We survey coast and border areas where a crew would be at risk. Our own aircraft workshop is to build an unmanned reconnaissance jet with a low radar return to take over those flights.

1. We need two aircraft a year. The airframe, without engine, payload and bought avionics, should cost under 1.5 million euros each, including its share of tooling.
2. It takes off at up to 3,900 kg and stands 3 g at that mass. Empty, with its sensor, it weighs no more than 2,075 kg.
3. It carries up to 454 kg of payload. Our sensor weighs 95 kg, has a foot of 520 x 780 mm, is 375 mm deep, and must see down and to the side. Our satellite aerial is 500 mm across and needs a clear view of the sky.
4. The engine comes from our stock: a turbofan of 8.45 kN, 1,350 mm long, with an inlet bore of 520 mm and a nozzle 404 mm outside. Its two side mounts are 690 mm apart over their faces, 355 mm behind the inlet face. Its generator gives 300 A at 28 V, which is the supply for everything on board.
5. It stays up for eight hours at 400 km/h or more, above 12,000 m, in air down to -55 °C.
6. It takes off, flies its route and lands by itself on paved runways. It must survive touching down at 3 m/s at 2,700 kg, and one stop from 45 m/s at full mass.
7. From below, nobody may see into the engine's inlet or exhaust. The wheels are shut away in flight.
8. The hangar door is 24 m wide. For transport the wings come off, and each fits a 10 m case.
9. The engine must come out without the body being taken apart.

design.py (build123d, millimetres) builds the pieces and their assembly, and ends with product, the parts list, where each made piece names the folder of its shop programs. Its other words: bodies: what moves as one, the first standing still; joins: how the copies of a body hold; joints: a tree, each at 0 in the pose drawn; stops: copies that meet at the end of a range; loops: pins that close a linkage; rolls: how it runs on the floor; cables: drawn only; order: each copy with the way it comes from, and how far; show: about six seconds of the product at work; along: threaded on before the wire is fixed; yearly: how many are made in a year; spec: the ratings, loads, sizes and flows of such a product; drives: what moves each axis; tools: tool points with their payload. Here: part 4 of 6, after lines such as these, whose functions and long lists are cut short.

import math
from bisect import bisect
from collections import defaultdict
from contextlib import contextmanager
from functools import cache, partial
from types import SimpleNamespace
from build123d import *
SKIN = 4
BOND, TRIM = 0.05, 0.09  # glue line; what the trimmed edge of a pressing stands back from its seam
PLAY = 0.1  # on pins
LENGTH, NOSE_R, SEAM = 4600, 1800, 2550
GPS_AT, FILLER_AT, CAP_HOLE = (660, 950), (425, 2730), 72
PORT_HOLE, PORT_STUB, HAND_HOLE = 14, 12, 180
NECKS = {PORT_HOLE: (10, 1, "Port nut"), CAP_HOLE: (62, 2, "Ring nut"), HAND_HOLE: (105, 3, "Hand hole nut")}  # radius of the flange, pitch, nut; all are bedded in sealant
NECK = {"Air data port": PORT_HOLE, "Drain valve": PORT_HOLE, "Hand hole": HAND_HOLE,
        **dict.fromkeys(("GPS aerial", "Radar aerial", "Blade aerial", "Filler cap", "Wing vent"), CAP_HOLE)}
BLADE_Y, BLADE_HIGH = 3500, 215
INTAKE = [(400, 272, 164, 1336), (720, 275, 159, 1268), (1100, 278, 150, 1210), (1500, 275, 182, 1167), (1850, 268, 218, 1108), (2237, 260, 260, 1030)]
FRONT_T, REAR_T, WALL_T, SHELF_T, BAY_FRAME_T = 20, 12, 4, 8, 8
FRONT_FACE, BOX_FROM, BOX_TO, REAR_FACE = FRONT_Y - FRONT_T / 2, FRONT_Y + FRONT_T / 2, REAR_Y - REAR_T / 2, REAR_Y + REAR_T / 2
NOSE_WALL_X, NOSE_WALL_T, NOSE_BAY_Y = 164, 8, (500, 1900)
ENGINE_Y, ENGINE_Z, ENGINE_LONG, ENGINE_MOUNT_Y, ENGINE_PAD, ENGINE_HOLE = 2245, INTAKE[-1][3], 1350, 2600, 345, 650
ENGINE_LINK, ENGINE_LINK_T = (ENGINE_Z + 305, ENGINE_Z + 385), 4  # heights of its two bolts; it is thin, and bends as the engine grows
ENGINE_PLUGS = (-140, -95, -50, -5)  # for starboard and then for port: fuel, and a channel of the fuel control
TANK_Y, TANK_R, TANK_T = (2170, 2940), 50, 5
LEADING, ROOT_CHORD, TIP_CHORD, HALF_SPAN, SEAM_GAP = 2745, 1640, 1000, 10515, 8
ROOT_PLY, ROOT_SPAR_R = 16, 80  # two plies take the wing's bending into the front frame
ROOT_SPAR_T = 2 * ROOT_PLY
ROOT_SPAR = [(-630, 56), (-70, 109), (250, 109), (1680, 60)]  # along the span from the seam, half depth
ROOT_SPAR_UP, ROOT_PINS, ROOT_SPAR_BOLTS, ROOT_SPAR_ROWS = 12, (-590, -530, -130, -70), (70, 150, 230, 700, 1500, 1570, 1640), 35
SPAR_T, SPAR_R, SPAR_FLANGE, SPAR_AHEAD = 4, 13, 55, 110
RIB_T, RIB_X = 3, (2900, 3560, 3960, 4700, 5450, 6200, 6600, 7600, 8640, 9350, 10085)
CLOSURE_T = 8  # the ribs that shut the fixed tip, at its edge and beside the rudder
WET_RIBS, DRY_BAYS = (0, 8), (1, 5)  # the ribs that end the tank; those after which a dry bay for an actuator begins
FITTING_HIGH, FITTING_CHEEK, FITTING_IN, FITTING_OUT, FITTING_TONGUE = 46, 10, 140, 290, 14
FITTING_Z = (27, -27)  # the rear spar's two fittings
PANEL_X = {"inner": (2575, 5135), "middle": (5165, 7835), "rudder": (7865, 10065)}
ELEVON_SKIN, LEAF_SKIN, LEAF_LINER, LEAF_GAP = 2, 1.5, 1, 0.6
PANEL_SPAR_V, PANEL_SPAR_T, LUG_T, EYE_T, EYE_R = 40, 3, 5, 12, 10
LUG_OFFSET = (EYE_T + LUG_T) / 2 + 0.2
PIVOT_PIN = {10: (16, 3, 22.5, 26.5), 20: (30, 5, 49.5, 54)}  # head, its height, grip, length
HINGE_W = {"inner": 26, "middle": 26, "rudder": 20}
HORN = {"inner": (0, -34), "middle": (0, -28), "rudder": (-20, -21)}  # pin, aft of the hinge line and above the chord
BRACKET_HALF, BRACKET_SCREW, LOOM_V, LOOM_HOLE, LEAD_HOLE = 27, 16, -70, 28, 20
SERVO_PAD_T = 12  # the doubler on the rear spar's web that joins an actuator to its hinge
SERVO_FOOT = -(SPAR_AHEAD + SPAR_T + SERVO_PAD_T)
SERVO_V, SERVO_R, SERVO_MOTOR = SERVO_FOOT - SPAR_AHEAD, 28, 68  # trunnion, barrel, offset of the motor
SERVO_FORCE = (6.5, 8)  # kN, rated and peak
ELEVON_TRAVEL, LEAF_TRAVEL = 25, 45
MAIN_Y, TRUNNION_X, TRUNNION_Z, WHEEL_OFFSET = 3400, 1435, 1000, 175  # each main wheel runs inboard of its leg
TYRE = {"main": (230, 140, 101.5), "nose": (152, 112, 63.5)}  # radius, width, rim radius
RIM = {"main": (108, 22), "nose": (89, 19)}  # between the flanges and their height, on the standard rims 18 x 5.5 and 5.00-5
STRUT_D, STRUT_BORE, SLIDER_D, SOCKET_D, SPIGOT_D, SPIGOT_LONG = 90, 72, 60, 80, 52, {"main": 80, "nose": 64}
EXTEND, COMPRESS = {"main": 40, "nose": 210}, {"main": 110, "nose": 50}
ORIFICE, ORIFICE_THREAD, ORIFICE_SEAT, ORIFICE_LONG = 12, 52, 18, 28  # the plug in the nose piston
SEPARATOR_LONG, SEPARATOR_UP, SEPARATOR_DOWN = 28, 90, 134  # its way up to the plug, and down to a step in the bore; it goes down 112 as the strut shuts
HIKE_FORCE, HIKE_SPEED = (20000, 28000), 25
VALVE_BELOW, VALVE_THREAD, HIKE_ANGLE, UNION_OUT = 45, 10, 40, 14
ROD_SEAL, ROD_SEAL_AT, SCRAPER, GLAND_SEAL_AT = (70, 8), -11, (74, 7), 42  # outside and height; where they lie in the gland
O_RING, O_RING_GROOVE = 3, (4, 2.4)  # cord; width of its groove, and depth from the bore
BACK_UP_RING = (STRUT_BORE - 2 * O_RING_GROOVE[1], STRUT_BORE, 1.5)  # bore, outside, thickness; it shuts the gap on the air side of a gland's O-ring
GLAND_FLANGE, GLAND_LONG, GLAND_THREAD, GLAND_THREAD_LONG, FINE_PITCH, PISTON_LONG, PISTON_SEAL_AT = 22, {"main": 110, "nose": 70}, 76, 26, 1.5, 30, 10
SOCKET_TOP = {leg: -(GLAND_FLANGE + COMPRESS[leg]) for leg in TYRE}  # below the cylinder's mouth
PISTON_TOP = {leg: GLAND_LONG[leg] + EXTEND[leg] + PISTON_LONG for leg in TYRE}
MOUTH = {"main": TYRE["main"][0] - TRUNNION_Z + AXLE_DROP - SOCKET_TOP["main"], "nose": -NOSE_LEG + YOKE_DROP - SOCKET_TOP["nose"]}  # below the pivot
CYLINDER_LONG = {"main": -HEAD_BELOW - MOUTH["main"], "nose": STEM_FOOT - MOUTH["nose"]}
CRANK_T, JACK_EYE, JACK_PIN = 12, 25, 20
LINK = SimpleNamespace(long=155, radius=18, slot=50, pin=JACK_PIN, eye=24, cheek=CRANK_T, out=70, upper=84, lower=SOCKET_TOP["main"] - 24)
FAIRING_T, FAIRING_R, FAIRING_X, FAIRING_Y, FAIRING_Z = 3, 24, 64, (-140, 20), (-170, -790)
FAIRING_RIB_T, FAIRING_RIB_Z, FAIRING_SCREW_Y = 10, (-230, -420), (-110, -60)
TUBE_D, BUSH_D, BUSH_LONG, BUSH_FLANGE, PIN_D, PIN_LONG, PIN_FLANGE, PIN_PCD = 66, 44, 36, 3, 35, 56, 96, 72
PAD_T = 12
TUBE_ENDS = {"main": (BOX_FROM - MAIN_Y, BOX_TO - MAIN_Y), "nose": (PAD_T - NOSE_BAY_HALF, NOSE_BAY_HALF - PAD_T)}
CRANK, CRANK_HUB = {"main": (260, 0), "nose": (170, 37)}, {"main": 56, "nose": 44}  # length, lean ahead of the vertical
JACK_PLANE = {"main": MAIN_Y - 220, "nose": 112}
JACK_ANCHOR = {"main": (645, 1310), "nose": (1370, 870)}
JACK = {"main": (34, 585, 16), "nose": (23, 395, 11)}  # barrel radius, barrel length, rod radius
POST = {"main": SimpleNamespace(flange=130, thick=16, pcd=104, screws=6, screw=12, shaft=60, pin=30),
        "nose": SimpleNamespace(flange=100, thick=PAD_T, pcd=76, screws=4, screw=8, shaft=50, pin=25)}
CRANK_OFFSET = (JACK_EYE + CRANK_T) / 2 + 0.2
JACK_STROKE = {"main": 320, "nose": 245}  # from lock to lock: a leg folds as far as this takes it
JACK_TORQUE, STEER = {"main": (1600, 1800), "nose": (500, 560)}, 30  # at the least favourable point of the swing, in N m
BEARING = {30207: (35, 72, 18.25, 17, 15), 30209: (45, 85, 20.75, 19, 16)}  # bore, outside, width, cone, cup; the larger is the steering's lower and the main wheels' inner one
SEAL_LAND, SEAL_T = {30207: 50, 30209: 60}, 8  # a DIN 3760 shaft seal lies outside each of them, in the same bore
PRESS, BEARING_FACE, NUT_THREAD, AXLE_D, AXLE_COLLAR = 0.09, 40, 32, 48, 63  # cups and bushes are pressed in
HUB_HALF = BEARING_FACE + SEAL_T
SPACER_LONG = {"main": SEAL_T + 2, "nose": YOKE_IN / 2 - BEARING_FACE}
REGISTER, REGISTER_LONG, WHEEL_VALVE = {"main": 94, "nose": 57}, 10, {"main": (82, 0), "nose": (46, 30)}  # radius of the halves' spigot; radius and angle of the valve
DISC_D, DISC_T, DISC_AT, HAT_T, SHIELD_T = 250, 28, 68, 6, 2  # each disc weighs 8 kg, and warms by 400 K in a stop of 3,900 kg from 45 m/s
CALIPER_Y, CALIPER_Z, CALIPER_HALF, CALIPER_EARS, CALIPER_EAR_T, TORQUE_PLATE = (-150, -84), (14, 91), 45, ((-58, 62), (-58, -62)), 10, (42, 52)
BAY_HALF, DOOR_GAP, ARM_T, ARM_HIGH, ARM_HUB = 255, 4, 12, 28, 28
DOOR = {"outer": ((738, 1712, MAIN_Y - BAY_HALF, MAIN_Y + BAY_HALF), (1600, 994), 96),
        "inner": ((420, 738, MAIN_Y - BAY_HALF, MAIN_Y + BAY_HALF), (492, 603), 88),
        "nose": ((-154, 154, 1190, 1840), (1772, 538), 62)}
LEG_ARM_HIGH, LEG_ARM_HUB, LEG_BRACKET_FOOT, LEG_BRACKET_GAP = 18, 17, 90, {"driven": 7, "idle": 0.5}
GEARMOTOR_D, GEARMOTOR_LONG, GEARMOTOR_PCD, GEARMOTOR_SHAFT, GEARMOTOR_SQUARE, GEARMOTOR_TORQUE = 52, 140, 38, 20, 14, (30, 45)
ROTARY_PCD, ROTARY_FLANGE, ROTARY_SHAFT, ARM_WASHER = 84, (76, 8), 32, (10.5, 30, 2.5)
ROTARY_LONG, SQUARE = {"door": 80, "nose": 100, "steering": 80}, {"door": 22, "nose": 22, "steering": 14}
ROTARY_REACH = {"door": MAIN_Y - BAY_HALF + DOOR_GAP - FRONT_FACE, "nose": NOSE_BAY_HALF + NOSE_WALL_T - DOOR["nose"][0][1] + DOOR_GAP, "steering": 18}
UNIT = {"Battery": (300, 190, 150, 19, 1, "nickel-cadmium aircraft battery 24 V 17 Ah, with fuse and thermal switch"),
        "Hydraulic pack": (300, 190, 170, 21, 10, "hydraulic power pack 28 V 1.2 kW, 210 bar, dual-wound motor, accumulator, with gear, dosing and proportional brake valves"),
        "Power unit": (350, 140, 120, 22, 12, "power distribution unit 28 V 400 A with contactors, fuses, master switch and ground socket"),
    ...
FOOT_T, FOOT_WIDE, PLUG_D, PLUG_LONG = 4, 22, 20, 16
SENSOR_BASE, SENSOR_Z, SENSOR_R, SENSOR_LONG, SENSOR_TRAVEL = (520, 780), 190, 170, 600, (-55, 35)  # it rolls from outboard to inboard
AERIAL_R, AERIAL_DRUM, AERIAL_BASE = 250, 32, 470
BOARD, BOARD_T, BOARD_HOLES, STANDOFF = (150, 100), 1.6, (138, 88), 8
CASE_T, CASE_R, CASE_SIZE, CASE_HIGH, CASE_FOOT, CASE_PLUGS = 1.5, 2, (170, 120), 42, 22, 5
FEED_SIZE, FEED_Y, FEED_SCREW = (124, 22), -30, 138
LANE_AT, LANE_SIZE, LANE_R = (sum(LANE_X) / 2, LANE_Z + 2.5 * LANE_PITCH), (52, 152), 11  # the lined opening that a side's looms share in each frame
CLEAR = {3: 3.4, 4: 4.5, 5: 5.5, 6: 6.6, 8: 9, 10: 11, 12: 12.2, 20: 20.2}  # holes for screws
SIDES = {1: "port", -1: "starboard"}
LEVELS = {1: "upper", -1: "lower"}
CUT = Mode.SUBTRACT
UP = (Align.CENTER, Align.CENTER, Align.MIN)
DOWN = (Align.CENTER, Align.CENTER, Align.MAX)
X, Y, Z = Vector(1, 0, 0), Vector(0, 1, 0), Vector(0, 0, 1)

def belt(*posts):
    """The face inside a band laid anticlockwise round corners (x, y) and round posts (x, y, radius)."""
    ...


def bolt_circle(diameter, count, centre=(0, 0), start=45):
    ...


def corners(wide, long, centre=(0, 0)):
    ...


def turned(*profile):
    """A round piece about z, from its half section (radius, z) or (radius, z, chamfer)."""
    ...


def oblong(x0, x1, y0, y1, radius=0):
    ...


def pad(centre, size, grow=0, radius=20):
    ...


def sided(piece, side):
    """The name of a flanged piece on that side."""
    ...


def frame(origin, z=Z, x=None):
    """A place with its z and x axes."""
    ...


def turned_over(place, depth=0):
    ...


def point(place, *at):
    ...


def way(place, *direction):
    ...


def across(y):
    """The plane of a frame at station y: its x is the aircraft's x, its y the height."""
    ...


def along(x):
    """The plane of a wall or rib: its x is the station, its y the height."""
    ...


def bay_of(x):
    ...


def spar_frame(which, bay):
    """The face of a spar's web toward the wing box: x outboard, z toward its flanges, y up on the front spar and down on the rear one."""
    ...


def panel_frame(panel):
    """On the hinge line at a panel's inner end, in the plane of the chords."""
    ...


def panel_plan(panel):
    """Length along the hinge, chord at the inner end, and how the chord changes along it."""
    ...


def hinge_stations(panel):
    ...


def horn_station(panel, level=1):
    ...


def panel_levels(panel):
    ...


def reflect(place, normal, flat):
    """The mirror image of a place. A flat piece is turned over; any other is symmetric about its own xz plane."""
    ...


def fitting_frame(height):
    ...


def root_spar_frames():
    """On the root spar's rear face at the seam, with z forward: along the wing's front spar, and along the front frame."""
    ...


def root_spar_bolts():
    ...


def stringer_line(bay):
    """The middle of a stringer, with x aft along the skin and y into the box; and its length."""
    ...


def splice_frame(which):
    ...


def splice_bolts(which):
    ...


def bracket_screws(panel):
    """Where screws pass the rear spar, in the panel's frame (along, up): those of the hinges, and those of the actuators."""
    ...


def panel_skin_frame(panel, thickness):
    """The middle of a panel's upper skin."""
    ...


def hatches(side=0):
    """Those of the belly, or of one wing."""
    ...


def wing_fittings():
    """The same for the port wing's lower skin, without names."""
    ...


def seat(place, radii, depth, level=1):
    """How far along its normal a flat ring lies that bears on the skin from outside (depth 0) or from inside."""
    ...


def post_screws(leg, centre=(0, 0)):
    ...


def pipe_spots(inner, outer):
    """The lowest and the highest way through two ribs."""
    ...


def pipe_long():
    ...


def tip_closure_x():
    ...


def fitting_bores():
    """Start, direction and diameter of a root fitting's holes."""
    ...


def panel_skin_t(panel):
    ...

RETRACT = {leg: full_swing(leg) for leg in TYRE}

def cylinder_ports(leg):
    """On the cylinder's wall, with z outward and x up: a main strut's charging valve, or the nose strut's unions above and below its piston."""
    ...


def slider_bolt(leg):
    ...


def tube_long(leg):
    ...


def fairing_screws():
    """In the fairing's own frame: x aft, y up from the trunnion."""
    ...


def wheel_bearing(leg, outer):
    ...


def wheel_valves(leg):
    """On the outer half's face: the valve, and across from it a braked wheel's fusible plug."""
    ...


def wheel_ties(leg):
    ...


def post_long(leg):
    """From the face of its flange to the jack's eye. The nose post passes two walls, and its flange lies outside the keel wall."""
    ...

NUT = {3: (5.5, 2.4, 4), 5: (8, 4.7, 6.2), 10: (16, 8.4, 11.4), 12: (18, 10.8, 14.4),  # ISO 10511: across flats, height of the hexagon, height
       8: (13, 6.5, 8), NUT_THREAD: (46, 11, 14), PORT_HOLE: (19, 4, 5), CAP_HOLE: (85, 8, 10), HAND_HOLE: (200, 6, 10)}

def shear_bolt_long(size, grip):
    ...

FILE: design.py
def make_loom_grommet(panel):
    """The same for the opening that a side's looms share."""
    outline, face = partial(pad, (0, 0), LANE_SIZE, radius=LANE_R), panel / 2
    with BuildPart() as grommet:
        loft([outline(grow=-0.5).moved(Pos(0, 0, -face - 4)), outline(grow=0.8).moved(Pos(0, 0, -face - 1))])
        for grow, start, high in ((0.8, -face - 1, 1), (0, -face, panel), (2, face, 2)):
            extrude(outline(grow=grow).moved(Pos(0, 0, start)), high, Z)
        extrude(outline(grow=-2.5), face + 4, both=True, mode=CUT)
    return grommet.part


def make_blanking_plug():
    """For the hole of the port nose wall that the jack's pin goes in by."""
    body, face = POST["nose"].shaft / 2 + 0.1, NOSE_WALL_T / 2
    return turned((0, face - 1), (body - 3, face - 1), (body - 3, -face - 3), (body - 0.5, -face - 3), (body + 0.8, -face - 1), (body + 0.8, -face), (body, -face), (body, face),
                  (body + 2, face), (body + 2, face + 2, 1), (0, face + 2))


def make_tyre(leg):
    radius, wide, rim = TYRE[leg]
    half, lip, shoulder, bead = RIM[leg][0] / 2, rim + RIM[leg][1] + 1, 0.36 * wide, 0.975 * rim  # the bead is stretched onto its seat
    with BuildPart() as tyre:
        with BuildSketch(Plane.XZ) as section:
            Polygon((bead, -half), (lip, -half), (lip + 17, -wide / 2), (radius, -wide / 2), (radius, wide / 2), (lip + 17, wide / 2), (lip, half), (bead, half), align=None)
            fillet(section.vertices().group_by(Axis.X)[-1], shoulder)
            Polygon((bead, 14 - half), (radius - 44, 14 - wide / 2), (radius - 16, -wide / 5), (radius - 16, wide / 5), (radius - 44, wide / 2 - 14), (bead, half - 14), align=None,
                    mode=CUT)
            with Locations(*[(radius, k * wide / 9) for k in (-1, 1)]):
                Rectangle(10, 5, mode=CUT)
        revolve(axis=Axis.Z)
    return tyre.part


def make_caliper():
    """In the axle's frame: x aft, z toward the wheel. Its pistons and its ears lie on the leg's side of the disc and of the torque plate."""
    with BuildPart() as caliper:
        with BuildSketch(Plane.XY.offset(CALIPER_Z[0])):
            add(oblong(*CALIPER_Y, -CALIPER_HALF, CALIPER_HALF, 14))
        extrude(amount=CALIPER_Z[1] - CALIPER_Z[0])
        with BuildSketch(Plane.XY.offset(TORQUE_PLATE[0])):
            add(belt((*CALIPER_EARS[0], 14), (sum(CALIPER_Y) / 2, CALIPER_HALF - 5), (sum(CALIPER_Y) / 2, 5 - CALIPER_HALF), (*CALIPER_EARS[1], 14)))
            with Locations(*CALIPER_EARS):
                Circle(CLEAR[10] / 2, mode=CUT)
        extrude(amount=-CALIPER_EAR_T)
        with Locations((0, 0, DISC_AT)):
            Cylinder(DISC_D / 2 + 3, DISC_T + 0.6, mode=CUT)
    return caliper.part


def make_servo_case():
    """Ball-screw barrel on trunnions, with the motor beside it and the spur stage across their tails. x along the rod, z along the trunnions."""
    with BuildPart() as case:
        with Locations(frame((-190, 0, 0), X)):
            Cylinder(SERVO_R - 3, 275, align=UP)
        Box(40, 2 * SERVO_R - 4, 2 * SERVO_R)
        Cylinder(4.97, 2 * (SERVO_R + EYE_T))
        with BuildSketch(Plane.YZ.offset(-190)):
            add(belt((0, 0, SERVO_R), (0, SERVO_MOTOR, SERVO_R)))
        extrude(amount=32)
        with Locations(frame((-160, 0, SERVO_MOTOR), X)):
            Cylinder(26, 120, align=UP)
            Cylinder(PLUG_D / 2, 120 + PLUG_LONG, align=UP)
        with Locations(frame((-110, 0, 0), X)):
            Cylinder(8.04, 200, align=UP, mode=CUT)
    return case.part


def make_rod(radius, long, eye, bore, wide):
    """A rod along -x from its eye at the origin."""
    with BuildPart() as rod:
        with Locations(frame((-eye - 22, 0, 0), -X)):
            Cylinder(radius, long - eye - 22, align=UP)
        with BuildSketch():
            add(belt((0, 0, eye), (-eye - 24, 0.6 * radius), (-eye - 24, -0.6 * radius)))
            Circle(bore / 2, mode=CUT)
        extrude(amount=wide / 2, both=True)
    return rod.part


def make_servo_rod():
    return make_rod(8, 290, EYE_R, 10.02, EYE_T)


def make_jack_barrel(leg):
    """From its eye at the origin along x."""
    (radius, long, rod), pin = JACK[leg], POST[leg].pin
    with BuildPart() as barrel:
        with Locations(frame((pin, 0, 0), X)):
            Cylinder(radius, long - pin, align=UP)
        with BuildSketch():
            add(belt((0, 0, pin / 2 + 10), (pin + 2, -0.7 * radius), (pin + 2, 0.7 * radius)))
            Circle(pin / 2, mode=CUT)
        extrude(amount=JACK_EYE / 2, both=True)
        with Locations(frame((60, 0, 0), Y)):
            Cylinder(8, 2 * radius + 16)
        with Locations(frame((pin + 10, 0, 0), X)):
            Cylinder(rod + 0.04, long, align=UP, mode=CUT)
    return barrel.part


def make_jack_rod(leg):
    return make_rod(JACK[leg][2], JACK[leg][1] - 6, 18, JACK_PIN + 0.02, JACK_EYE)


def make_rotary_case(kind):
    """Its flange lies on z = 0, and its body stands out behind, along -z."""
    side, thick = ROTARY_FLANGE
    with BuildPart() as case:
        with BuildSketch():
            RectangleRounded(side, side, 8)
            with Locations(*bolt_circle(ROTARY_PCD, 4)):
                Circle(CLEAR[6] / 2, mode=CUT)
        extrude(amount=-thick)
        Cylinder(35, ROTARY_LONG["door"], align=DOWN)
        Cylinder(30, ROTARY_LONG[kind], align=DOWN)
        with Locations(*[(k * 16, 0, -ROTARY_LONG[kind]) for k in (-1, 1)]):
            Cylinder(PLUG_D / 2, PLUG_LONG, align=DOWN)
        add(turned((0, -60), (25.04, -60), (25.04, -19.9), (ROTARY_SHAFT / 2 + 0.04, -19.9), (ROTARY_SHAFT / 2 + 0.04, 0), (0, 0)), mode=CUT)
    return case.part


def make_rotary_shaft(kind):
    reach = ROTARY_REACH[kind]
    with BuildPart() as shaft:
        add(turned((0, -59.9), (25, -59.9), (25, -20), (ROTARY_SHAFT / 2, -20), (ROTARY_SHAFT / 2, reach), (0, reach)))
        with Locations((0, 0, reach)):
            Box(SQUARE[kind], SQUARE[kind], ARM_T - 0.2, align=UP)
        if kind != "steering":
            with Locations((0, 0, reach + ARM_T)):
                Cylinder(5, 22, align=DOWN, mode=CUT)
    return shaft.part


def gearmotor_plugs():
    return [(k * 12, 0, -GEARMOTOR_LONG - PLUG_LONG) for k in (-1, 1)]


def make_gearmotor_case():
    """Its face lies on z = 0, and its body stands out behind, along -z."""
    shaft = GEARMOTOR_SHAFT / 2 + 0.04
    with BuildPart() as case:
        add(turned((0, -GEARMOTOR_LONG), (GEARMOTOR_D / 2, -GEARMOTOR_LONG, 2), (GEARMOTOR_D / 2, 0, 0.5), (shaft, 0), (shaft, -19.9), (15.04, -19.9), (15.04, -40), (0, -40)))
        with Locations(*gearmotor_plugs()):
            Cylinder(PLUG_D / 2, PLUG_LONG, align=UP)
        with Locations(*bolt_circle(GEARMOTOR_PCD, 4)):
            Cylinder(2.5, 12, align=DOWN, mode=CUT)
    return case.part


def make_gearmotor_shaft():
    reach = ARM_T + LEG_BRACKET_GAP["driven"]
    with BuildPart() as shaft:
        add(turned((0, -39.9), (15, -39.9), (15, -20), (GEARMOTOR_SHAFT / 2, -20), (GEARMOTOR_SHAFT / 2, reach), (0, reach)))
        with Locations((0, 0, reach)):
            Box(GEARMOTOR_SQUARE, GEARMOTOR_SQUARE, ARM_T, align=UP)
    return shaft.part


def make_engine_case():
    """z aft from the inlet flange, y down."""
    fan = INTAKE[-1][1]
    with BuildPart() as case:
        add(turned((fan, 0), (fan + 28, 0), (fan + 28, 12), (fan + 12, 12), (fan + 12, 320), (fan + 30, 320), (fan + 30, 390), (285, 390), (285, 920), (202, 1280), (202, ENGINE_LONG),
                   (194, ENGINE_LONG), (194, 1280), (273, 918), (273, 420), (fan, 320)))
        add(turned((30.05, 230), (125, 230), (150, 380), (185, 520), (185, 900), (140, 1130), (30.05, 1130)))
        with Locations((0, 0, 300)), PolarLocations(195, 8, 22.5):
            Box(140, 8, 70)
        with Locations(frame((0, 0, ENGINE_MOUNT_Y - ENGINE_Y), X)), Locations((0, 0, -ENGINE_PAD + 40), (0, 0, ENGINE_PAD - 40)):
            Cylinder(40, 80)
        for k in (-1, 1):
            with Locations(frame((k * ENGINE_PAD, 0, ENGINE_MOUNT_Y - ENGINE_Y), X * -k)):
                Cylinder(PIN_D / 2 + 0.03, 40, align=UP, mode=CUT)
        with BuildSketch(Plane.XY.offset(FRONT_FACE - ENGINE_Y - ENGINE_LINK_T)):
            add(belt((-30, -278), (0, ENGINE_Z - ENGINE_LINK[0], 13), (30, -278)))
            with Locations((0, ENGINE_Z - ENGINE_LINK[0])):
                Circle(5 + PLAY / 2, mode=CUT)
        extrude(amount=-EYE_T)
        # accessory gearbox with fuel control, and the starter-generator behind it
        with BuildSketch(Plane.XY.offset(220)):
            add(oblong(-180, 180, 276, 400, 30))
        extrude(amount=340)
        with Locations((90, 355, 560)):
            Cylinder(62, 190, align=UP)
            Cylinder(PLUG_D / 2, 190 + PLUG_LONG, align=UP)
        with Locations(*[(x, 355, 560) for x in ENGINE_PLUGS]):
            Cylinder(PLUG_D / 2, PLUG_LONG, align=UP)
    return case.part


def make_engine_spool():
    with BuildPart() as spool:
        add(turned((0, 10), (45, 55), (80, 130), (90, 229.9), (30, 229.9), (30, 1130.1), (100, 1130.1), (100, 1200), (0, 1340)))
        with Locations((0, 0, 175)), PolarLocations(168, 20):
            Box(176, 3, 84, rotation=(42, 0, 0))
        with Locations((0, 0, 1165)), PolarLocations(125, 24):
            Box(60, 2, 36, rotation=(-35, 0, 0))
    return spool.part


def unit_screws(name):
    wide, long = UNIT[name][:2]
    return corners(wide + FOOT_WIDE, long - 24)


def unit_plugs(name):
    wide, long, high, _, count, _ = UNIT[name]
    return [((k - (count - 1) / 2) * 28, 0, high + PLUG_LONG) for k in range(count)]


def make_unit(name):
    """A cased unit on two feet, with a row of plugs between its cooling ribs."""
    wide, long, high = UNIT[name][:3]
    with BuildPart() as unit:
        with BuildSketch():
            RectangleRounded(wide + 2 * FOOT_WIDE, long, 6)
            with Locations(*unit_screws(name)):
                Circle(CLEAR[5] / 2, mode=CUT)
        extrude(amount=FOOT_T)
        with BuildSketch():
            RectangleRounded(wide, long, 8)
        extrude(amount=high)
        with Locations(*unit_plugs(name)):
            Cylinder(PLUG_D / 2, PLUG_LONG, align=DOWN)
        if ribs := [(0, k * y, high) for y in range(30, int(long / 2) - 10, 20) for k in (-1, 1)]:
            with Locations(*ribs):
                Box(wide - 24, 12, 12, mode=CUT)
    return unit.part


def feed_plugs():
    return [((k - (CASE_PLUGS - 1) / 2) * 24, 0, 3 + PLUG_LONG) for k in range(CASE_PLUGS)]


def make_feed_through():
    with BuildPart() as block:
        with BuildSketch():
            RectangleRounded(FEED_SCREW + 10, FEED_SIZE[1] + 8, 3)
            with GridLocations(FEED_SCREW, 1, 2, 1):
                Circle(CLEAR[3] / 2, mode=CUT)
        extrude(amount=3)
        Box(*FEED_SIZE, 8, align=DOWN)
        with Locations(*feed_plugs()):
            Cylinder(PLUG_D / 2, PLUG_LONG, align=DOWN)
    return block.part


def make_standoff():
    with BuildPart() as post:
        Cylinder(3.245, STANDOFF, align=UP)
        chamfer(post.edges().filter_by(GeomType.CIRCLE), 0.44)
        with BuildSketch():
            RegularPolygon(2.75, 6, major_radius=False, rotation=30)
        extrude(amount=STANDOFF, mode=Mode.INTERSECT)
        with Locations((0, 0, STANDOFF)):
            Cylinder(1.5, 6, align=DOWN, mode=CUT)
        Cylinder(1.175, 0.75, align=DOWN)
        with Locations((0, 0, -0.75)):
            Cylinder(1.5, 5.25, align=DOWN)
        chamfer(post.edges().group_by(Axis.Z)[0], 0.3)
    return post.part


def sensor_screws():
    return corners(SENSOR_BASE[0] - 40, SENSOR_BASE[1] - 40)


def make_sensor_cradle():
    with BuildPart() as cradle:
        with BuildSketch():
            RectangleRounded(*SENSOR_BASE, 20)
            Rectangle(430, SENSOR_LONG + 10, mode=CUT)
            with Locations(*sensor_screws()):
                Circle(CLEAR[5] / 2, mode=CUT)
        extrude(amount=FOOT_T)
        for k in (-1, 1):
            with BuildSketch(Plane.XZ.offset(k * (SENSOR_LONG / 2 + 35))):
                add(belt((-150, 0), (150, 0), (0, SENSOR_Z, 80)))
                with Locations((0, SENSOR_Z)):
                    Circle(30.04, mode=CUT)
            extrude(amount=30, both=True)
        with Locations((0, SENSOR_LONG / 2 + 35, SENSOR_Z + 70)):
            Cylinder(PLUG_D / 2, 10 + PLUG_LONG, align=UP)
    return cradle.part


def make_sensor_barrel():
    with BuildPart() as barrel:
        for radius, long in ((SENSOR_R, SENSOR_LONG), (50, SENSOR_LONG + 9.8), (30, SENSOR_LONG + 120)):
            Cylinder(radius, long, rotation=(90, 0, 0))
        Cylinder(110, SENSOR_R + 15, align=DOWN)
        with Locations((0, 0, -SENSOR_R - 15)):
            Cylinder(100, 12, align=UP, mode=CUT)
    return barrel.part


def aerial_screws():
    return corners(AERIAL_BASE - 30, AERIAL_BASE - 30)


def make_satellite_aerial():
    """The foot, with the motor and the rotary joint in its drum."""
    with BuildPart() as aerial:
        with BuildSketch():
            RectangleRounded(AERIAL_BASE, AERIAL_BASE, 15)
            with Locations(*aerial_screws()):
                Circle(CLEAR[5] / 2, mode=CUT)
        extrude(amount=FOOT_T)
        Cylinder(110, AERIAL_DRUM, align=UP)
        with Locations(frame((0, 100, 15), Y)):
            Cylinder(PLUG_D / 2, 150, align=UP)
        add(turned((0, 6), (50.04, 6), (50.04, 16.1), (40.04, 16.1), (40.04, AERIAL_DRUM), (0, AERIAL_DRUM)), mode=CUT)
    return aerial.part


def make_satellite_aerial_head():
    """A turntable with five leaning rows of elements."""
    with BuildPart() as head:
        add(turned((0, 6.1), (50, 6.1), (50, 16), (40, 16), (40, AERIAL_DRUM + 0.1), (AERIAL_R, AERIAL_DRUM + 0.1), (AERIAL_R, AERIAL_DRUM + 8), (0, AERIAL_DRUM + 8)))
        for y in range(-160, 161, 80):
            with BuildSketch(Plane.YZ):
                Polygon((y - 25, AERIAL_DRUM + 8), (y + 25, AERIAL_DRUM + 8), (y + 25, AERIAL_DRUM + 50), align=None)
            extrude(amount=round(math.sqrt(AERIAL_R ** 2 - (abs(y) + 25) ** 2)) - 5, both=True)
    return head.part


def make_cap(filler):
    """A flush fitting with a threaded neck, M72 x 2."""
    with BuildPart() as cap:
        add(turned((0, -38), (PLUG_D / 2, -38), (PLUG_D / 2, -22), (CAP_HOLE / 2, -22), (CAP_HOLE / 2, 0), (62, 0), (62, 0.6), (54, 2), (0, 2)))
        if filler:
            with Locations((0, 0, 2)):
                Box(44, 12, 6, mode=CUT)
    return cap.part


def make_wing_vent():
    """In the lower skin, with a standpipe to the top of the tank."""
    with BuildPart() as vent:
        add(make_cap(False))
        Cylinder(PLUG_D / 2, 112, align=DOWN)
        Cylinder(6, 224, mode=CUT)
    return vent.part


def make_small_port(stub):
    """A flush fitting with a threaded neck, M14 x 1: an air data port with a stub for its hose, or a drain valve without."""
    flange_r = NECKS[PORT_HOLE][0]
    inner = [(1, -16 - stub), (3, -16 - stub), (3, -16)] if stub else [(1, -16)]
    return turned(*inner, (PORT_HOLE / 2, -16), (PORT_HOLE / 2, 0), (flange_r, 0), (flange_r, 0.2), (flange_r - 2, 0.6), (1, 0.6))


def make_hand_hole():
    """A flush ring with a threaded neck, M180 x 3, and the lid that screws into it."""
    flange_r, lid = NECKS[HAND_HOLE][0], HAND_HOLE / 2 - 6
    with BuildPart() as ring:
        add(turned((0, -2), (lid - 4, -2), (lid - 4, -20), (HAND_HOLE / 2, -20), (HAND_HOLE / 2, 0), (flange_r, 0), (flange_r, 0.6), (flange_r - 8, 2), (lid + 0.5, 2), (lid + 0.5, 1),
                   (lid, 1), (lid, 2), (0, 2)))
        with Locations(*[(x, y, 2) for x, y in bolt_circle(120, 2, start=0)]):
            Cylinder(4, 2.5, align=DOWN, mode=CUT)
    return ring.part


def make_blade_aerial():
    with BuildPart() as blade:
        add(make_cap(False))
        for height, aft, half_wide, half_long in ((1, 0, 34, 58), (BLADE_HIGH * 0.55, 6, 28, 48), (BLADE_HIGH, 22, 20, 30)):
            with BuildSketch(Plane.XY.offset(height)), Locations((0, aft)):
                Ellipse(half_wide, half_long)
        loft(ruled=True)
    return blade.part


def make_tank_union():
    """With the swivel nut of its hose screwed on."""
    with BuildPart() as union:
        add(turned((0, -TANK_T - 3), (10, -TANK_T - 3), (10, 0), (17, 0), (17, 5), (11, 5), (11, 10), (0, 10)))
        with BuildSketch(Plane.XY.offset(10)):
            RegularPolygon(12.7, 6, major_radius=False)
        extrude(amount=15)
        Cylinder(6.5, 60, mode=CUT)
    return union.part


# ---------------------------------------------------------------- fitting: where each copy stands, and when it goes in

COPIES, TAPPED, BODIES, PLUGS = defaultdict(list), defaultdict(list), {"airframe": []}, {}
JOINS, JOINTS, LOOPS, STOPS, DRIVES, WHEELS, ORDER, CABLES, RUNS = ([] for _ in range(9))
HERE = Location()
now = SimpleNamespace(side=1, body="airframe", steps=ORDER)  # places are given for the port side, and mirrored for starboard


@contextmanager
def working(**state):
    before = dict(vars(now))
    vars(now).update(state)
    yield
    vars(now).update(before)


@contextmanager
def group(name, come, travel=0):
    """What is built on the bench, and then goes in as one."""
    steps = []
    with working(steps=steps):
        yield
    now.steps.append({"group": name, "steps": steps})
    fit(["@" + name], come, travel)


def image(v):
    return Vector(now.side * Vector(v).X, Vector(v).Y, Vector(v).Z)


def numbers(v):
    return [round(c, 5) + 0 for c in v]


def put(piece, place=HERE, flat=False):
    COPIES[piece].append(place if now.side > 0 else reflect(place, X, flat))
    name = f"{piece}-{len(COPIES[piece])}"
    BODIES.setdefault(now.body, []).append(name)
    return name


def flat(piece, place):
    return put(piece, place, True)


def own(piece, place):
    """A flanged piece, of which each side has its own."""
    return flat(sided(piece, now.side), place)


def fit(names, come=None, travel=0, **more):
    """One step of the assembly. With a list of moves for come, it follows that path."""
    if isinstance(come, list):
        how = {"path": [numbers(image(move)) for move in come]}
    else:
        how = {"from": numbers(image(come)), "travel": travel} if come else {}
    now.steps.append({"put": list(names), **how, **more})
    return names


def join(how, names, others):
    JOINS.extend([name, other, how] for name in names for other in others)


def drive_in(piece, places, travel, *around):
    """Copies that go in along their own axes, and come to them by the further moves; those that point the same way share a step."""
    steps = defaultdict(list)
    for place in places:
        steps[tuple(numbers(way(place, 0, 0, 1)))].append(put(piece, place))
    return [name for come, names in steps.items() for name in fit(names, [Vector(come) * travel, *around] if around else Vector(come), travel)]


def screws(size, long, places, grip=0, travel=0, around=()):
    """Screws with their heads on these places; with a grip, each has a nut."""
    drive_in(f"Screw M{size}x{long}", places, travel or long + 1, *around)
    if grip:
        drive_in(f"Nut M{size}", [turned_over(place, grip) for place in places], long - grip + 1)


def shear_bolts(size, grip, places, *around):
    """Fitted bolts with their heads on these places, and their nuts."""
    long = shear_bolt_long(size, round(grip))
    drive_in(f"Shear bolt M{size}x{round(grip)}", places, long + 1, *around)
    drive_in(f"Shear nut M{size}", [turned_over(place, grip) for place in places], long - grip + 1, *around)


def corner(long, at, first, second, walls, out=3):
    """An angle in the corner of two walls, with its legs the ways first and second. It comes down that far out along the first."""
    angle = fit([flat(f"Corner angle {long}", frame(at, first.cross(second), first))], [first * out + second * 3, Z * 1100])
    join("glue", angle, walls)
    return angle


def pattern(place, spots, z=0):
    return [place * Pos(x, y, z) for x, y in spots]


def pinned(size, places, *around, beyond=1):
    """Pins and their circlips; where the way is not straight, they come round by the further moves."""
    *_, grip, long = PIVOT_PIN[size]
    pins = [fit([put(f"Pivot pin {size}", place)], [way(place, 0, 0, 1) * (long + beyond), *around])[0] for place in places]
    for pin, place in zip(pins, places):
        join("snap", fit([put(f"Circlip {size}", turned_over(place, grip + 0.05))], [way(place, 0, 0, -1) * 6, *around]), [pin])


def tap(host, place, spots, size):
    piece, copy = host.rsplit("-", 1)
    TAPPED[piece] += [(int(copy) - 1, image(point(place, x, y, 0)), size) for x, y in spots]


def joint(name, kind, on, place, span=None, **more):
    """A hinge about the place's z, or a slide along it. It has the name of the body that it moves."""
    axis = image(way(place, 0, 0, 1)) * (now.side if kind == "hinge" else 1)
    JOINTS.append({"name": name, "type": kind, "on": on, "moves": name, "at": numbers(image(place.position)), "axis": numbers(axis), **({"range": list(span)} if span else {}), **more})


def loop(a, b, place):
    LOOPS.append({"between": [a, b], "at": numbers(image(place.position)), "axis": numbers(image(way(place, 0, 0, 1)))})


def drive(name, by, rated, peak, speed, brake=True):
    DRIVES.append({"joint": name, "by": by, "rated": rated, "peak": peak, "speed": speed, "brake": brake})


def plugs(name, place, spots, direction=(0, 0, 1)):
    """Where cables end on a unit: body, point and the way out."""
    PLUGS[name] = [(now.body, image(point(place, *spot)), image(way(place, *direction))) for spot in spots]


def two_parts(fixed, moving, place, body, moving_place=None):
    """A bought unit whose second part moves with another body."""
    first = put(fixed, place)
    with working(body=body):
        return [first, put(moving, moving_place or place)]


def ram(name, kind, rod_piece, foot, eye, pin_axis, moved, stroke):
    """An actuator that swings about its foot, and pushes the eye of its rod. Returns its two copies and its place."""
    line = (eye - foot).normalized()
    place = frame(foot, pin_axis, line)
    with working(body=name):
        pair = two_parts(kind, rod_piece, place, name + " rod", frame(eye, pin_axis, line))
    joint(name, "hinge", "airframe", place, (-12, 12))
    joint(name + " rod", "slide", name, frame(foot, line), stroke)
    loop(name + " rod", moved, frame(eye, pin_axis))
    return pair, place


# ---------------------------------------------------------------- fitting the wings

def lay_servo(panel, level, body):
    place, u, (v, w) = panel_frame(panel), horn_station(panel, level), HORN[panel]
    foot, eye, span = point(place, u, SERVO_V, 0), point(place, u, v, level * w), way(place, 1, 0, 0)
    with group(body + " servo", (foot - eye).normalized(), 150):
        pair, case = ram(body + " servo", "Servo case", "Servo rod", foot, eye, span, body, (-40, 40))
        fit(pair)
        for k in (-1, 1):
            stand = place * frame((u + k * (SERVO_R + EYE_T / 2 + 0.2), SERVO_FOOT, 0), X * k, -Y)
            bracket = fit([flat("Servo bracket", stand)], span * k, 15)
            join("press", drive_in("Hinge bush", [stand * Pos(SPAR_AHEAD, 0, -EYE_T / 2)], EYE_T + 1), bracket)
    with working(body=body + " servo"):
        plugs(body, case, [(PLUG_LONG - 40, 0, SERVO_MOTOR)], (1, 0, 0))
    return pair


def lay_panel(panel, level, body):
    place, title, long = panel_frame(panel), panel.capitalize(), panel_plan(panel)[0]
    at = lambda inner: place * (inner if level > 0 else reflect(inner, Z, True))
    up, leaf = way(place, 0, 0, level), (f"Rudder {LEVELS[level]}" if panel == "rudder" else title)
    stations = [(f"{title} hinge rib {k + 1}", u) for k, u in enumerate(hinge_stations(panel))] + [(f"{leaf} horn rib", horn_station(panel, level))]
    skin_place = panel_skin_frame(panel, panel_skin_t(panel))
    with working(body=body):
        with group(body, up, 130):
            spar = fit([flat(f"{leaf} panel spar", at(across(PANEL_SPAR_V)))])
            ribs = fit([flat(piece, at(along(u + k * LUG_OFFSET))) for piece, u in stations for k in (-1, 1)], up, 110)
            if panel == "rudder":
                skins = fit([flat("Rudder liner", at(Pos(0, 0, LEAF_GAP + LEAF_LINER / 2)))], -up, 50) + fit([flat("Rudder skin", at(skin_place))], up, 20)
            else:
                skins = fit([flat(f"{title} lower skin", at(reflect(skin_place, Z, True)))], -up, 20) + fit([flat(f"{title} upper skin", at(skin_place))], up, 20)
        join("glue", ribs + spar, skins)  # a wedge of paste closes the trailing edge; it is not drawn
        join("glue", ribs, spar)
        reach, around = LUG_OFFSET + LUG_T / 2, [way(place, 0, -1, 0) * 20, up * 150]
        eyes = [(u, 0, HINGE_W[panel]) for u in hinge_stations(panel)] + [(horn_station(panel, level), *HORN[panel])]
        pinned(10, [place * frame((u + k * reach, v, level * w), X * k, Y) for u, v, w in eyes for k in [-1 if u > 0.9 * long else 1]], *around)


def lay_cap(piece, place, level, sheet):
    """A fitting in a hole of the skin, with its nut inside. Returns its face."""
    hole = NECK[piece]
    (rim, _, nut), flats = NECKS[hole], NUT[hole][0]
    face = place * Pos(0, 0, seat(place, (hole / 2, (hole / 2 + rim) / 2, rim), 0, level))
    fitting = drive_in(piece, [face], 120)
    if piece == "Hand hole":
        join("glue", fitting, sheet)
    drive_in(nut, [turned_over(place, -seat(place, (hole / 2, flats / 2, flats / math.sqrt(3)), SKIN, level))], 120)
    return face

def lay_wing():
    hand, span, (wing, stub) = SIDES[now.side], way(fitting_frame(0), 1, 0, 0), root_spar_frames()
    spars = {}
    with group(f"{hand} wing", span, 650):
        for which, box in (("front", Y), ("rear", -Y)):
            splice = [flat(f"{which.capitalize()} splice", splice_frame(which))]
            spars[which] = [put(f"{hand.capitalize()} {part} {which} spar", spar_frame(which, bay)) for bay, part in enumerate(("inner", "outer"))]
            if which == "front":
                fit(splice)
                fit(spars[which], -box, 30)
                fit([put("Root spar doubler", wing * Pos(0, 0, ROOT_PLY))], box, 30)
                root_spar = fit([put("Root spar", wing)], box, 30)
                shear_bolts(12, ROOT_SPAR_T + SPAR_T, pattern(wing, root_spar_bolts(), ROOT_SPAR_T + SPAR_T))
                ribs = fit([own(f"Wing rib {k + 1}", along(x)) for k, x in enumerate(RIB_X)], box, 40)
                for k in DRY_BAYS:
                    for pipe in drive_in("Fuel pipe", [frame((RIB_X[k] - 4 * RIB_T, y, z), X, Y) for y, z in pipe_spots(k, k + 1)], pipe_long()):
                        join("glue", [pipe], ribs[k:k + 2])
                outlet = frame((RIB_X[0] - RIB_T / 2, *pipe_spots(0, 0)[0]), -X, Y)
                join("glue", drive_in("Tank union", [outlet], 12), ribs[:1])
                plugs(f"{hand} wing tank", outlet, [(0, 0, 25)])
            else:
                fit(spars[which], -box, 30)
                fit(splice, box, 30)
                places = [fitting_frame(height) for height in FITTING_Z]
                fit([flat("Root fitting", place) for place in places], box, 30)
                shear_bolts(12, FITTING_TONGUE + SPAR_T, [place * frame(start, -direction) for place in places for start, direction, d in fitting_bores() if d == CLEAR[12]])
            shear_bolts(12, 2 * SPAR_T + BOND, pattern(splice_frame(which) * Rot(180, 0, 0), [(x, -y) for x, y in splice_bolts(which)], SPAR_T / 2))
            for rib, x in zip(ribs, RIB_X):
                join("glue", [rib], root_spar if which == "front" and x - SEAM < ROOT_SPAR[-1][0] else [spars[which][bay_of(x)]])
        for panel in PANEL_X:
            place, eyes = panel_frame(panel), [k * HINGE_W[panel] for k in panel_levels(panel)]
            stands = [place * frame((u, -SPAR_AHEAD, 0), X, Y) for u in hinge_stations(panel)]
            brackets = fit([flat("Rudder bracket" if panel == "rudder" else "Elevon bracket", stand) for stand in stands], way(place, 0, 1, 0), 70)
            for stand, bracket in zip(stands[:2] if panel == "rudder" else stands, brackets):
                join("snap", drive_in(f"Grommet {LOOM_HOLE}x{EYE_T}", [stand * Pos(SPAR_AHEAD + LOOM_V, 0)], EYE_T + 8), [bracket])
            leads = [place * frame((horn_station(panel, level) + SERVO_MOTOR, -SPAR_AHEAD - SPAR_T / 2, 0), Y) for level in panel_levels(panel)]
            web = [spars["rear"][bay_of(PANEL_X[panel][0])]]
            join("snap", drive_in(f"Grommet {LEAD_HOLE}x{SPAR_T}", leads, SPAR_T + 8), web)
            join("glue", fit([flat(f"{panel.capitalize()} servo pad", place * across(SERVO_FOOT + SERVO_PAD_T / 2))], way(place, 0, -1, 0), 20), web)
            for w in eyes:
                for bracket, bush in zip(brackets, drive_in("Hinge bush", [stand * Pos(SPAR_AHEAD, w, -EYE_T / 2) for stand in stands], EYE_T + 1)):
                    join("press", [bush], [bracket])
            for k, u in enumerate(hinge_stations(panel)):
                under, long = {("inner", 0): (FITTING_TONGUE, 35), ("inner", 2): (SPAR_T + BOND, 25), ("middle", 0): (SPAR_T + BOND, 25), (panel, 1): (SERVO_PAD_T, 30)}.get((panel, k), (0, 20))
                screws(6, long, [place * frame((u, -SPAR_AHEAD - SPAR_T - under, w), -Y) for w in (-BRACKET_SCREW, BRACKET_SCREW)])
            bodies = {level: f"{hand} {LEVELS[level]} leaf" if panel == "rudder" else f"{hand} {panel} elevon" for level in panel_levels(panel)}
            for level, body in bodies.items():
                joint(body, "hinge", "airframe", place * frame((0, 0, level * HINGE_W[panel]), X * level), (0, LEAF_TRAVEL) if panel == "rudder" else (-ELEVON_TRAVEL, ELEVON_TRAVEL))
                lever = HINGE_W[panel] - HORN[panel][1]
                drive(body, lay_servo(panel, level, body), round(SERVO_FORCE[0] * lever), round(SERVO_FORCE[1] * lever), 60)
            screws(6, 30, [place * frame((u, -SPAR_AHEAD, w), Y) for u, w in bracket_screws(panel)[1]])
            for level, body in bodies.items():
                lay_panel(panel, level, body)
        with group(f"{hand} lower wing skin", -Z, 200):
            skins, covers = fit([put(f"{hand.capitalize()} lower wing skin")]), hatches(now.side)
            for piece, place in wing_fittings():
                lay_cap(piece, place, -1, skins)
            with working(side=1):
                join("glue", fit([put(f"{name} doubler") for name in covers], Z, 20), skins)
        ribs += fit([flat("Tip rib", along(HALF_SPAN - CLOSURE_T / 2)), flat("Tip closure", along(tip_closure_x()))], Z, 100)
        with group(f"{hand} upper wing skin", way(stringer_line(0)[0], 0, -1, 0), 200):
            skins += fit([put(f"{hand.capitalize()} upper wing skin")])
            join("glue", fit([flat(f"Stringer {bay + 1}", stringer_line(bay)[0]) for bay in (0, 1)], -Z, 50), skins[1:])
        join("glue", ribs + spars["front"] + spars["rear"], skins)
        join("glue", skins[:1], skins[1:])
    shear_bolts(20, ROOT_SPAR_T + FRONT_T, pattern(stub, [(u, 0) for u in ROOT_PINS], ROOT_SPAR_T))
    grip = REAR_T + 0.3 + 2 * FITTING_CHEEK
    shear_bolts(20, grip, [fitting_frame(height) * frame(start, direction) * Pos(0, 0, grip) for height in FITTING_Z for start, direction, d in fitting_bores() if d == CLEAR[20]])


# ---------------------------------------------------------------- fitting the landing gear

def lay_bearings(numbers_of, shoulders, housing, cone_body, housing_body):
    """Taper roller bearings on these shoulders, each facing along z."""
    for number, shoulder, seat_piece in zip(numbers_of, shoulders, housing):
        with working(body=housing_body):
            pair = fit(two_parts(f"Bearing cup {number}", f"Bearing cone {number}", shoulder, cone_body), way(shoulder, 0, 0, 1), 70)
        join("press", pair[:1], [seat_piece])


def lay_seal(number, place, housing):
    join("press", drive_in(f"Shaft seal {SEAL_LAND[number]}", [place], SEAL_T + 2), [housing])


def lay_wheel(leg, name, hub, axle_body, come, travel=0):
    title, faces, bearings = leg.capitalize(), (hub, turned_over(hub)), [wheel_bearing(leg, outer) for outer in (True, False)]
    with working(body=name), group(name, come, travel):
        halves = fit([put(f"{title} outer wheel half", hub)])
        drive_in(f"{title} wheel O-ring", [faces[1] * Pos(0, 0, REGISTER_LONG / 2 + 0.5)], 10)
        for piece, valve in zip(("Charging valve", "Fusible plug"), wheel_valves(leg)):
            drive_in(piece, [hub * valve], 10)
        tyre = fit([put(f"{title} tyre", hub)], way(hub, 0, 0, -1), 140)
        halves += drive_in(f"{title} inner wheel half", faces[1:], 80)
        lay_bearings(bearings, [face * Pos(0, 0, BEARING_FACE - BEARING[number][2]) for face, number in zip(faces, bearings)], halves, axle_body, name)
        for face, number, half in zip(faces, bearings, halves):
            lay_seal(number, face * Pos(0, 0, BEARING_FACE), half)
        hat = SHIELD_T + HAT_T if leg == "main" else 0
        if hat:
            drive_in("Heat shield", [faces[1] * Pos(0, 0, HUB_HALF + SHIELD_T / 2)], 30)
            drive_in("Brake disc", [faces[1] * Pos(0, 0, HUB_HALF + SHIELD_T)], 70)
        screws(8, 120 if hat else 110, pattern(faces[1], wheel_ties(leg), HUB_HALF + hat), 2 * HUB_HALF + hat)
        with working(body=axle_body):
            drive_in("Main axle spacer" if hat else "Axle spacer", [face * Pos(0, 0, BEARING_FACE) for face in faces[:1 if hat else 2]], 25)
    joint(name, "hinge", axle_body, hub)
    WHEELS.append([name, tyre[0]])


def lay_separator(strut, mouth, slider):
    """Goes into the nose slider from above, and the orifice plug after it."""
    name, up, top = strut + " separator", way(mouth, 0, 0, 1), mouth * Pos(0, 0, PISTON_TOP["nose"])
    place = top * Pos(0, 0, -ORIFICE_LONG - SEPARATOR_UP)
    with working(body=name), group(name, up, ORIFICE_LONG + SEPARATOR_UP + SEPARATOR_LONG + 5):
        separator = fit([put("Separator", place)])
        ring = fit([put("Separator O-ring", place * Pos(0, 0, -PISTON_SEAL_AT - O_RING_GROOVE[0] / 2))], up, 20)
    joint(name, "slide", strut, place, (-SEPARATOR_DOWN, SEPARATOR_UP), holds_by=ring + slider)
    STOPS.append({"joint": name, "at": -SEPARATOR_DOWN, "between": separator + slider})
    STOPS.append({"joint": name, "at": SEPARATOR_UP, "between": separator + drive_in("Orifice plug", [top], ORIFICE_LONG + 2)})


def lay_strut(leg, name, mouth, cylinder, seat_of_ports):
    """The valve or the unions go into the cylinder's wall; damper, slider, gland and seals go in from below. Returns the gland."""
    down, nose, ports = way(mouth, 0, 0, -1), leg == "nose", [seat_of_ports * port for port in cylinder_ports(leg)]
    drive_in("Hose elbow" if nose else "Charging valve", ports, 10)
    if nose:
        PLUGS[name] = [(now.body, point(port, PLUG_LONG, 0, UNION_OUT), way(port, 1, 0, 0)) for port in ports]
    else:
        fit([put("Damper rod", mouth)], down, CYLINDER_LONG[leg] + 20)
    with group(name + " slider", down, PISTON_TOP[leg] + 10):
        gland = fit([put("Nose gland" if nose else "Gland", mouth)])
        fit([put("Back-up ring", mouth * Pos(0, 0, GLAND_SEAL_AT - BACK_UP_RING[2]))], -down, GLAND_LONG[leg])
        fit([put("Gland O-ring", mouth * Pos(0, 0, GLAND_SEAL_AT + O_RING_GROOVE[0] / 2))], -down, GLAND_LONG[leg])
        join("snap", fit([put("Rod seal", mouth * Pos(0, 0, ROD_SEAL_AT))], down, 20), gland)
        join("press", fit([put("Scraper", mouth * Pos(0, 0, -GLAND_FLANGE))], down, 10), gland)
        with working(body=name):
            slider = fit([put(f"{leg.capitalize()} slider", mouth * Rot(0, 0, 90 * nose))], -down, 360)
            if nose:
                fit([put("Piston O-ring", mouth * Pos(0, 0, PISTON_TOP[leg] - PISTON_LONG + PISTON_SEAL_AT + O_RING_GROOVE[0] / 2))], -down, PISTON_LONG)
                lay_separator(name, mouth, slider)
    joint(name, "slide", now.body, mouth, (-EXTEND[leg], COMPRESS[leg]), **({} if nose else {"holds_by": "load"}))
    if nose:
        drive(name, cylinder + slider, *HIKE_FORCE, HIKE_SPEED, False)
    STOPS.append({"joint": name, "at": -EXTEND[leg], "between": slider + gland})
    return gland


def link_plane(mouth, z):
    """The torque links' plane at a height on the strut: x aft, y up."""
    return mouth * frame((0, 0, z), X, Y)


def lay_foot(name, mouth, leg_body):
    """The bolt through a main leg's socket and slider, and the torque links."""
    across_leg = way(mouth, 1, 0, 0)
    with working(body=name):
        screws(12, 100, [mouth * frame((-SOCKET_D / 2, 0, slider_bolt("main")), -X)], SOCKET_D)
    top, foot = (point(mouth, 0, LINK.out, z) for z in (LINK.upper, LINK.lower))
    droop = lambda stroke: math.asin((LINK.upper - LINK.lower - stroke) / 2 / LINK.long)
    knee = (top + foot) / 2 + way(mouth, 0, 1, 0) * (LINK.long * math.cos(droop(0)))
    upper, lower, reach = frame(top, across_leg, knee - top), frame(knee, across_leg, foot - knee), LINK.eye / 2 + 0.2 + LINK.cheek
    with working(body=name + " upper link"):
        fit([flat("Main upper link", upper)], way(mouth, 0, 1, 0), 60)
    with working(body=leg_body):
        pinned(LINK.pin, [upper * Pos(0, 0, reach)])
    with working(body=name + " lower link"):
        fit([flat("Main lower link", lower)], way(mouth, 0, 1, 0), 60)
        pinned(LINK.pin, [lower * Pos(x, 0, reach) for x in (0, LINK.long)])
    out, shut = (math.degrees(droop(0) - droop(stroke)) for stroke in (-EXTEND["main"], COMPRESS["main"]))
    joint(name + " upper link", "hinge", leg_body, upper, (math.floor(out) - 1, math.ceil(shut) + 1))
    joint(name + " lower link", "hinge", name + " upper link", lower, (math.floor(-2 * shut) - 2, math.ceil(-2 * out) + 2))
    loop(name + " lower link", name, frame(foot, across_leg))


def lay_jack(leg, body, foot, eye):
    """The post's flange is at foot, and the jack hangs on its pin."""
    out, title, spots = way(foot, 0, 0, 1), leg.capitalize(), post_screws(leg)
    if leg == "main":
        post = drive_in("Main jack post", [foot], 70, Z * 600)
        screws(12, 35, pattern(turned_over(foot), spots, FRONT_T))
    else:
        post = fit([put("Nose jack post", foot)], -out, 290)
        for head in pattern(foot, spots, PAD_T + WALL_T):  # each comes down past the keel wall's flange, beside the post
            screws(8, 16, [head], travel=70, around=[Y * math.copysign(10, head.position.Y - foot.position.Y), Z * 1000])
    pair, barrel = ram(body + " jack", f"{title} jack barrel", f"{title} jack rod", point(foot, 0, 0, post_long(leg) + 0.2 + JACK_EYE / 2), eye, out, body, (-JACK_STROKE[leg], 0))
    fit(pair, out if leg == "main" else [out * JACK_PLANE[leg], -Z * 800], 40)  # the nose jack comes up through the leg's slot
    join("snap", drive_in(f"Circlip {POST[leg].pin}", [foot * Pos(0, 0, post_long(leg) + JACK_EYE + 0.45)], 8), post)
    with working(body=body + " jack"):
        down = 1 if way(barrel, 0, 1, 0).Z < 0 else -1
        plugs(body, barrel, [(60, down * (JACK[leg][0] + 8), 0)], (0, down, 0))
    drive(body, pair, *JACK_TORQUE[leg], round(RETRACT[leg] / 8))


def lay_bushes(tube, place, leg):
    join("press", [fit([put("Trunnion bush", end)], way(end, 0, 0, -1), 40)[0] for end in (place, turned_over(place, -tube_long(leg)))], tube)


def lay_trunnion_pins(faces, long=20):
    """Each place lies on the outer face of a wall, with z toward the leg."""
    for face in faces:
        fit([put("Trunnion pin", face)], way(face, 0, 0, -1), PIN_LONG + 2)
        screws(6, long, pattern(turned_over(face), bolt_circle(PIN_PCD, 4), 8))


def lay_main_gear():
    hand = SIDES[now.side]
    leg, strut, pivot = f"{hand} leg", f"{hand} strut", Pos(TRUNNION_X, MAIN_Y, TRUNNION_Z)
    mouth, (x, z) = pivot * Pos(0, 0, MOUTH["main"]), JACK_ANCHOR["main"]
    eye = Vector(TRUNNION_X, JACK_PLANE["main"], TRUNNION_Z - CRANK["main"][0])
    lay_jack("main", leg, frame((x, BOX_FROM, z), Y, X), eye)
    with working(body=leg), group(leg, Z, 1100):
        head = fit([put("Leg head", pivot)])
        start = pivot * frame((0, TUBE_ENDS["main"][0] + BUSH_FLANGE + 0.2, 0), Y, X)
        tube = fit([put("Main trunnion tube", start)], Y, 480)
        cylinder = fit([put("Main cylinder", mouth)], -Z, 20)
        braces = [fit([flat("Leg brace", pivot * frame((0, 0, 0), X * k, Y * k))], Y * k - Z, 20)[0] for k in (-1, 1)]
        cranks = [fit([flat("Main crank", across(eye.Y + k * CRANK_OFFSET) * Pos(TRUNNION_X, TRUNNION_Z))], -Y, 120)[0] for k in (1, -1)]
        lug = fit([flat("Main upper lug", link_plane(mouth, LINK.upper))], Y, 20)
        ribs = fit([flat("Fairing rib", pivot * Pos(0, 0, z)) for z in FAIRING_RIB_Z], X, 30)
        join("weld", head + braces + cranks, tube)
        join("weld", head + braces + lug + ribs, cylinder)
        lay_bushes(tube, start, "main")
        gland = lay_strut("main", strut, mouth, cylinder, mouth)
    lay_trunnion_pins([pivot * frame((0, y - MAIN_Y, 0), Y * k, X) for y, k in ((FRONT_FACE, 1), (REAR_FACE, -1))])
    with working(body=leg):
        pinned(20, [frame(eye + Y * (CRANK_OFFSET + CRANK_T / 2), Y, X)])
    joint(leg, "hinge", "airframe", pivot * frame((0, 0, 0), Y), (0, RETRACT["main"]), after={f"{hand} inner door": DOOR["inner"][2], strut: -EXTEND["main"]})
    axle = frame((TRUNNION_X, MAIN_Y, TYRE["main"][0]), -X, Y)
    with working(body=strut), group(strut + " foot", -Z, 50):
        socket = fit([put("Main socket", mouth * Pos(0, 0, SOCKET_TOP["main"]))])
        shaft = fit([put("Main axle", axle)], -X, 100)
        join("weld", socket + fit([flat("Torque plate", axle * Pos(0, 0, sum(TORQUE_PLATE) / 2))], -X, 200), shaft)
        lugs = [link_plane(mouth, LINK.lower) * Pos(0, 0, k * ((LINK.eye + LINK.cheek) / 2 + 0.2)) for k in (-1, 1)]
        join("weld", fit([flat("Main lower lug", place) for place in lugs], Y, 20), socket)
    STOPS.append({"joint": strut, "at": COMPRESS["main"], "between": socket + gland})
    lay_foot(strut, mouth, leg)
    lay_wheel("main", f"{hand} wheel", axle * Pos(0, 0, WHEEL_OFFSET), strut, [-X * 220, Y * 1500])
    with working(body=strut):
        drive_in("Axle nut", [axle * Pos(0, 0, WHEEL_OFFSET + BEARING_FACE + SPACER_LONG["main"])], 20)
        fit([put("Brake caliper", axle)], -Y, 60)
        screws(10, 20, [turned_over(axle * Pos(*ear, TORQUE_PLATE[0] - CALIPER_EAR_T)) for ear in CALIPER_EARS])
        plugs(f"{hand} brake", axle, [(sum(CALIPER_Y) / 2, -CALIPER_HALF, CALIPER_Z[0] + 12)], (0, -1, 0))
    face = pivot * along(FAIRING_X + FAIRING_T)
    with working(body=leg):
        fit([put(f"{hand.capitalize()} leg fairing", face)], X, 130)
        drive_in("Flush screw", pattern(face, fairing_screws(), 0.23), 12)


def lay_rotary(name, place, kind, turn=0):
    case = "Nose door actuator case" if kind == "nose" else "Rotary actuator case"
    pair = fit(two_parts(case, f"Rotary actuator {kind} shaft", place, name, place * Rot(0, 0, turn)), way(place, 0, 0, -1), ROTARY_REACH[kind] + ARM_T + 0.5)
    plugs(name, place, [(k * 16, 0, -ROTARY_LONG[kind] - PLUG_LONG) for k in (-1, 1)], (0, 0, -1))
    return pair, pattern(turned_over(place), bolt_circle(ROTARY_PCD, 4), ROTARY_FLANGE[1])
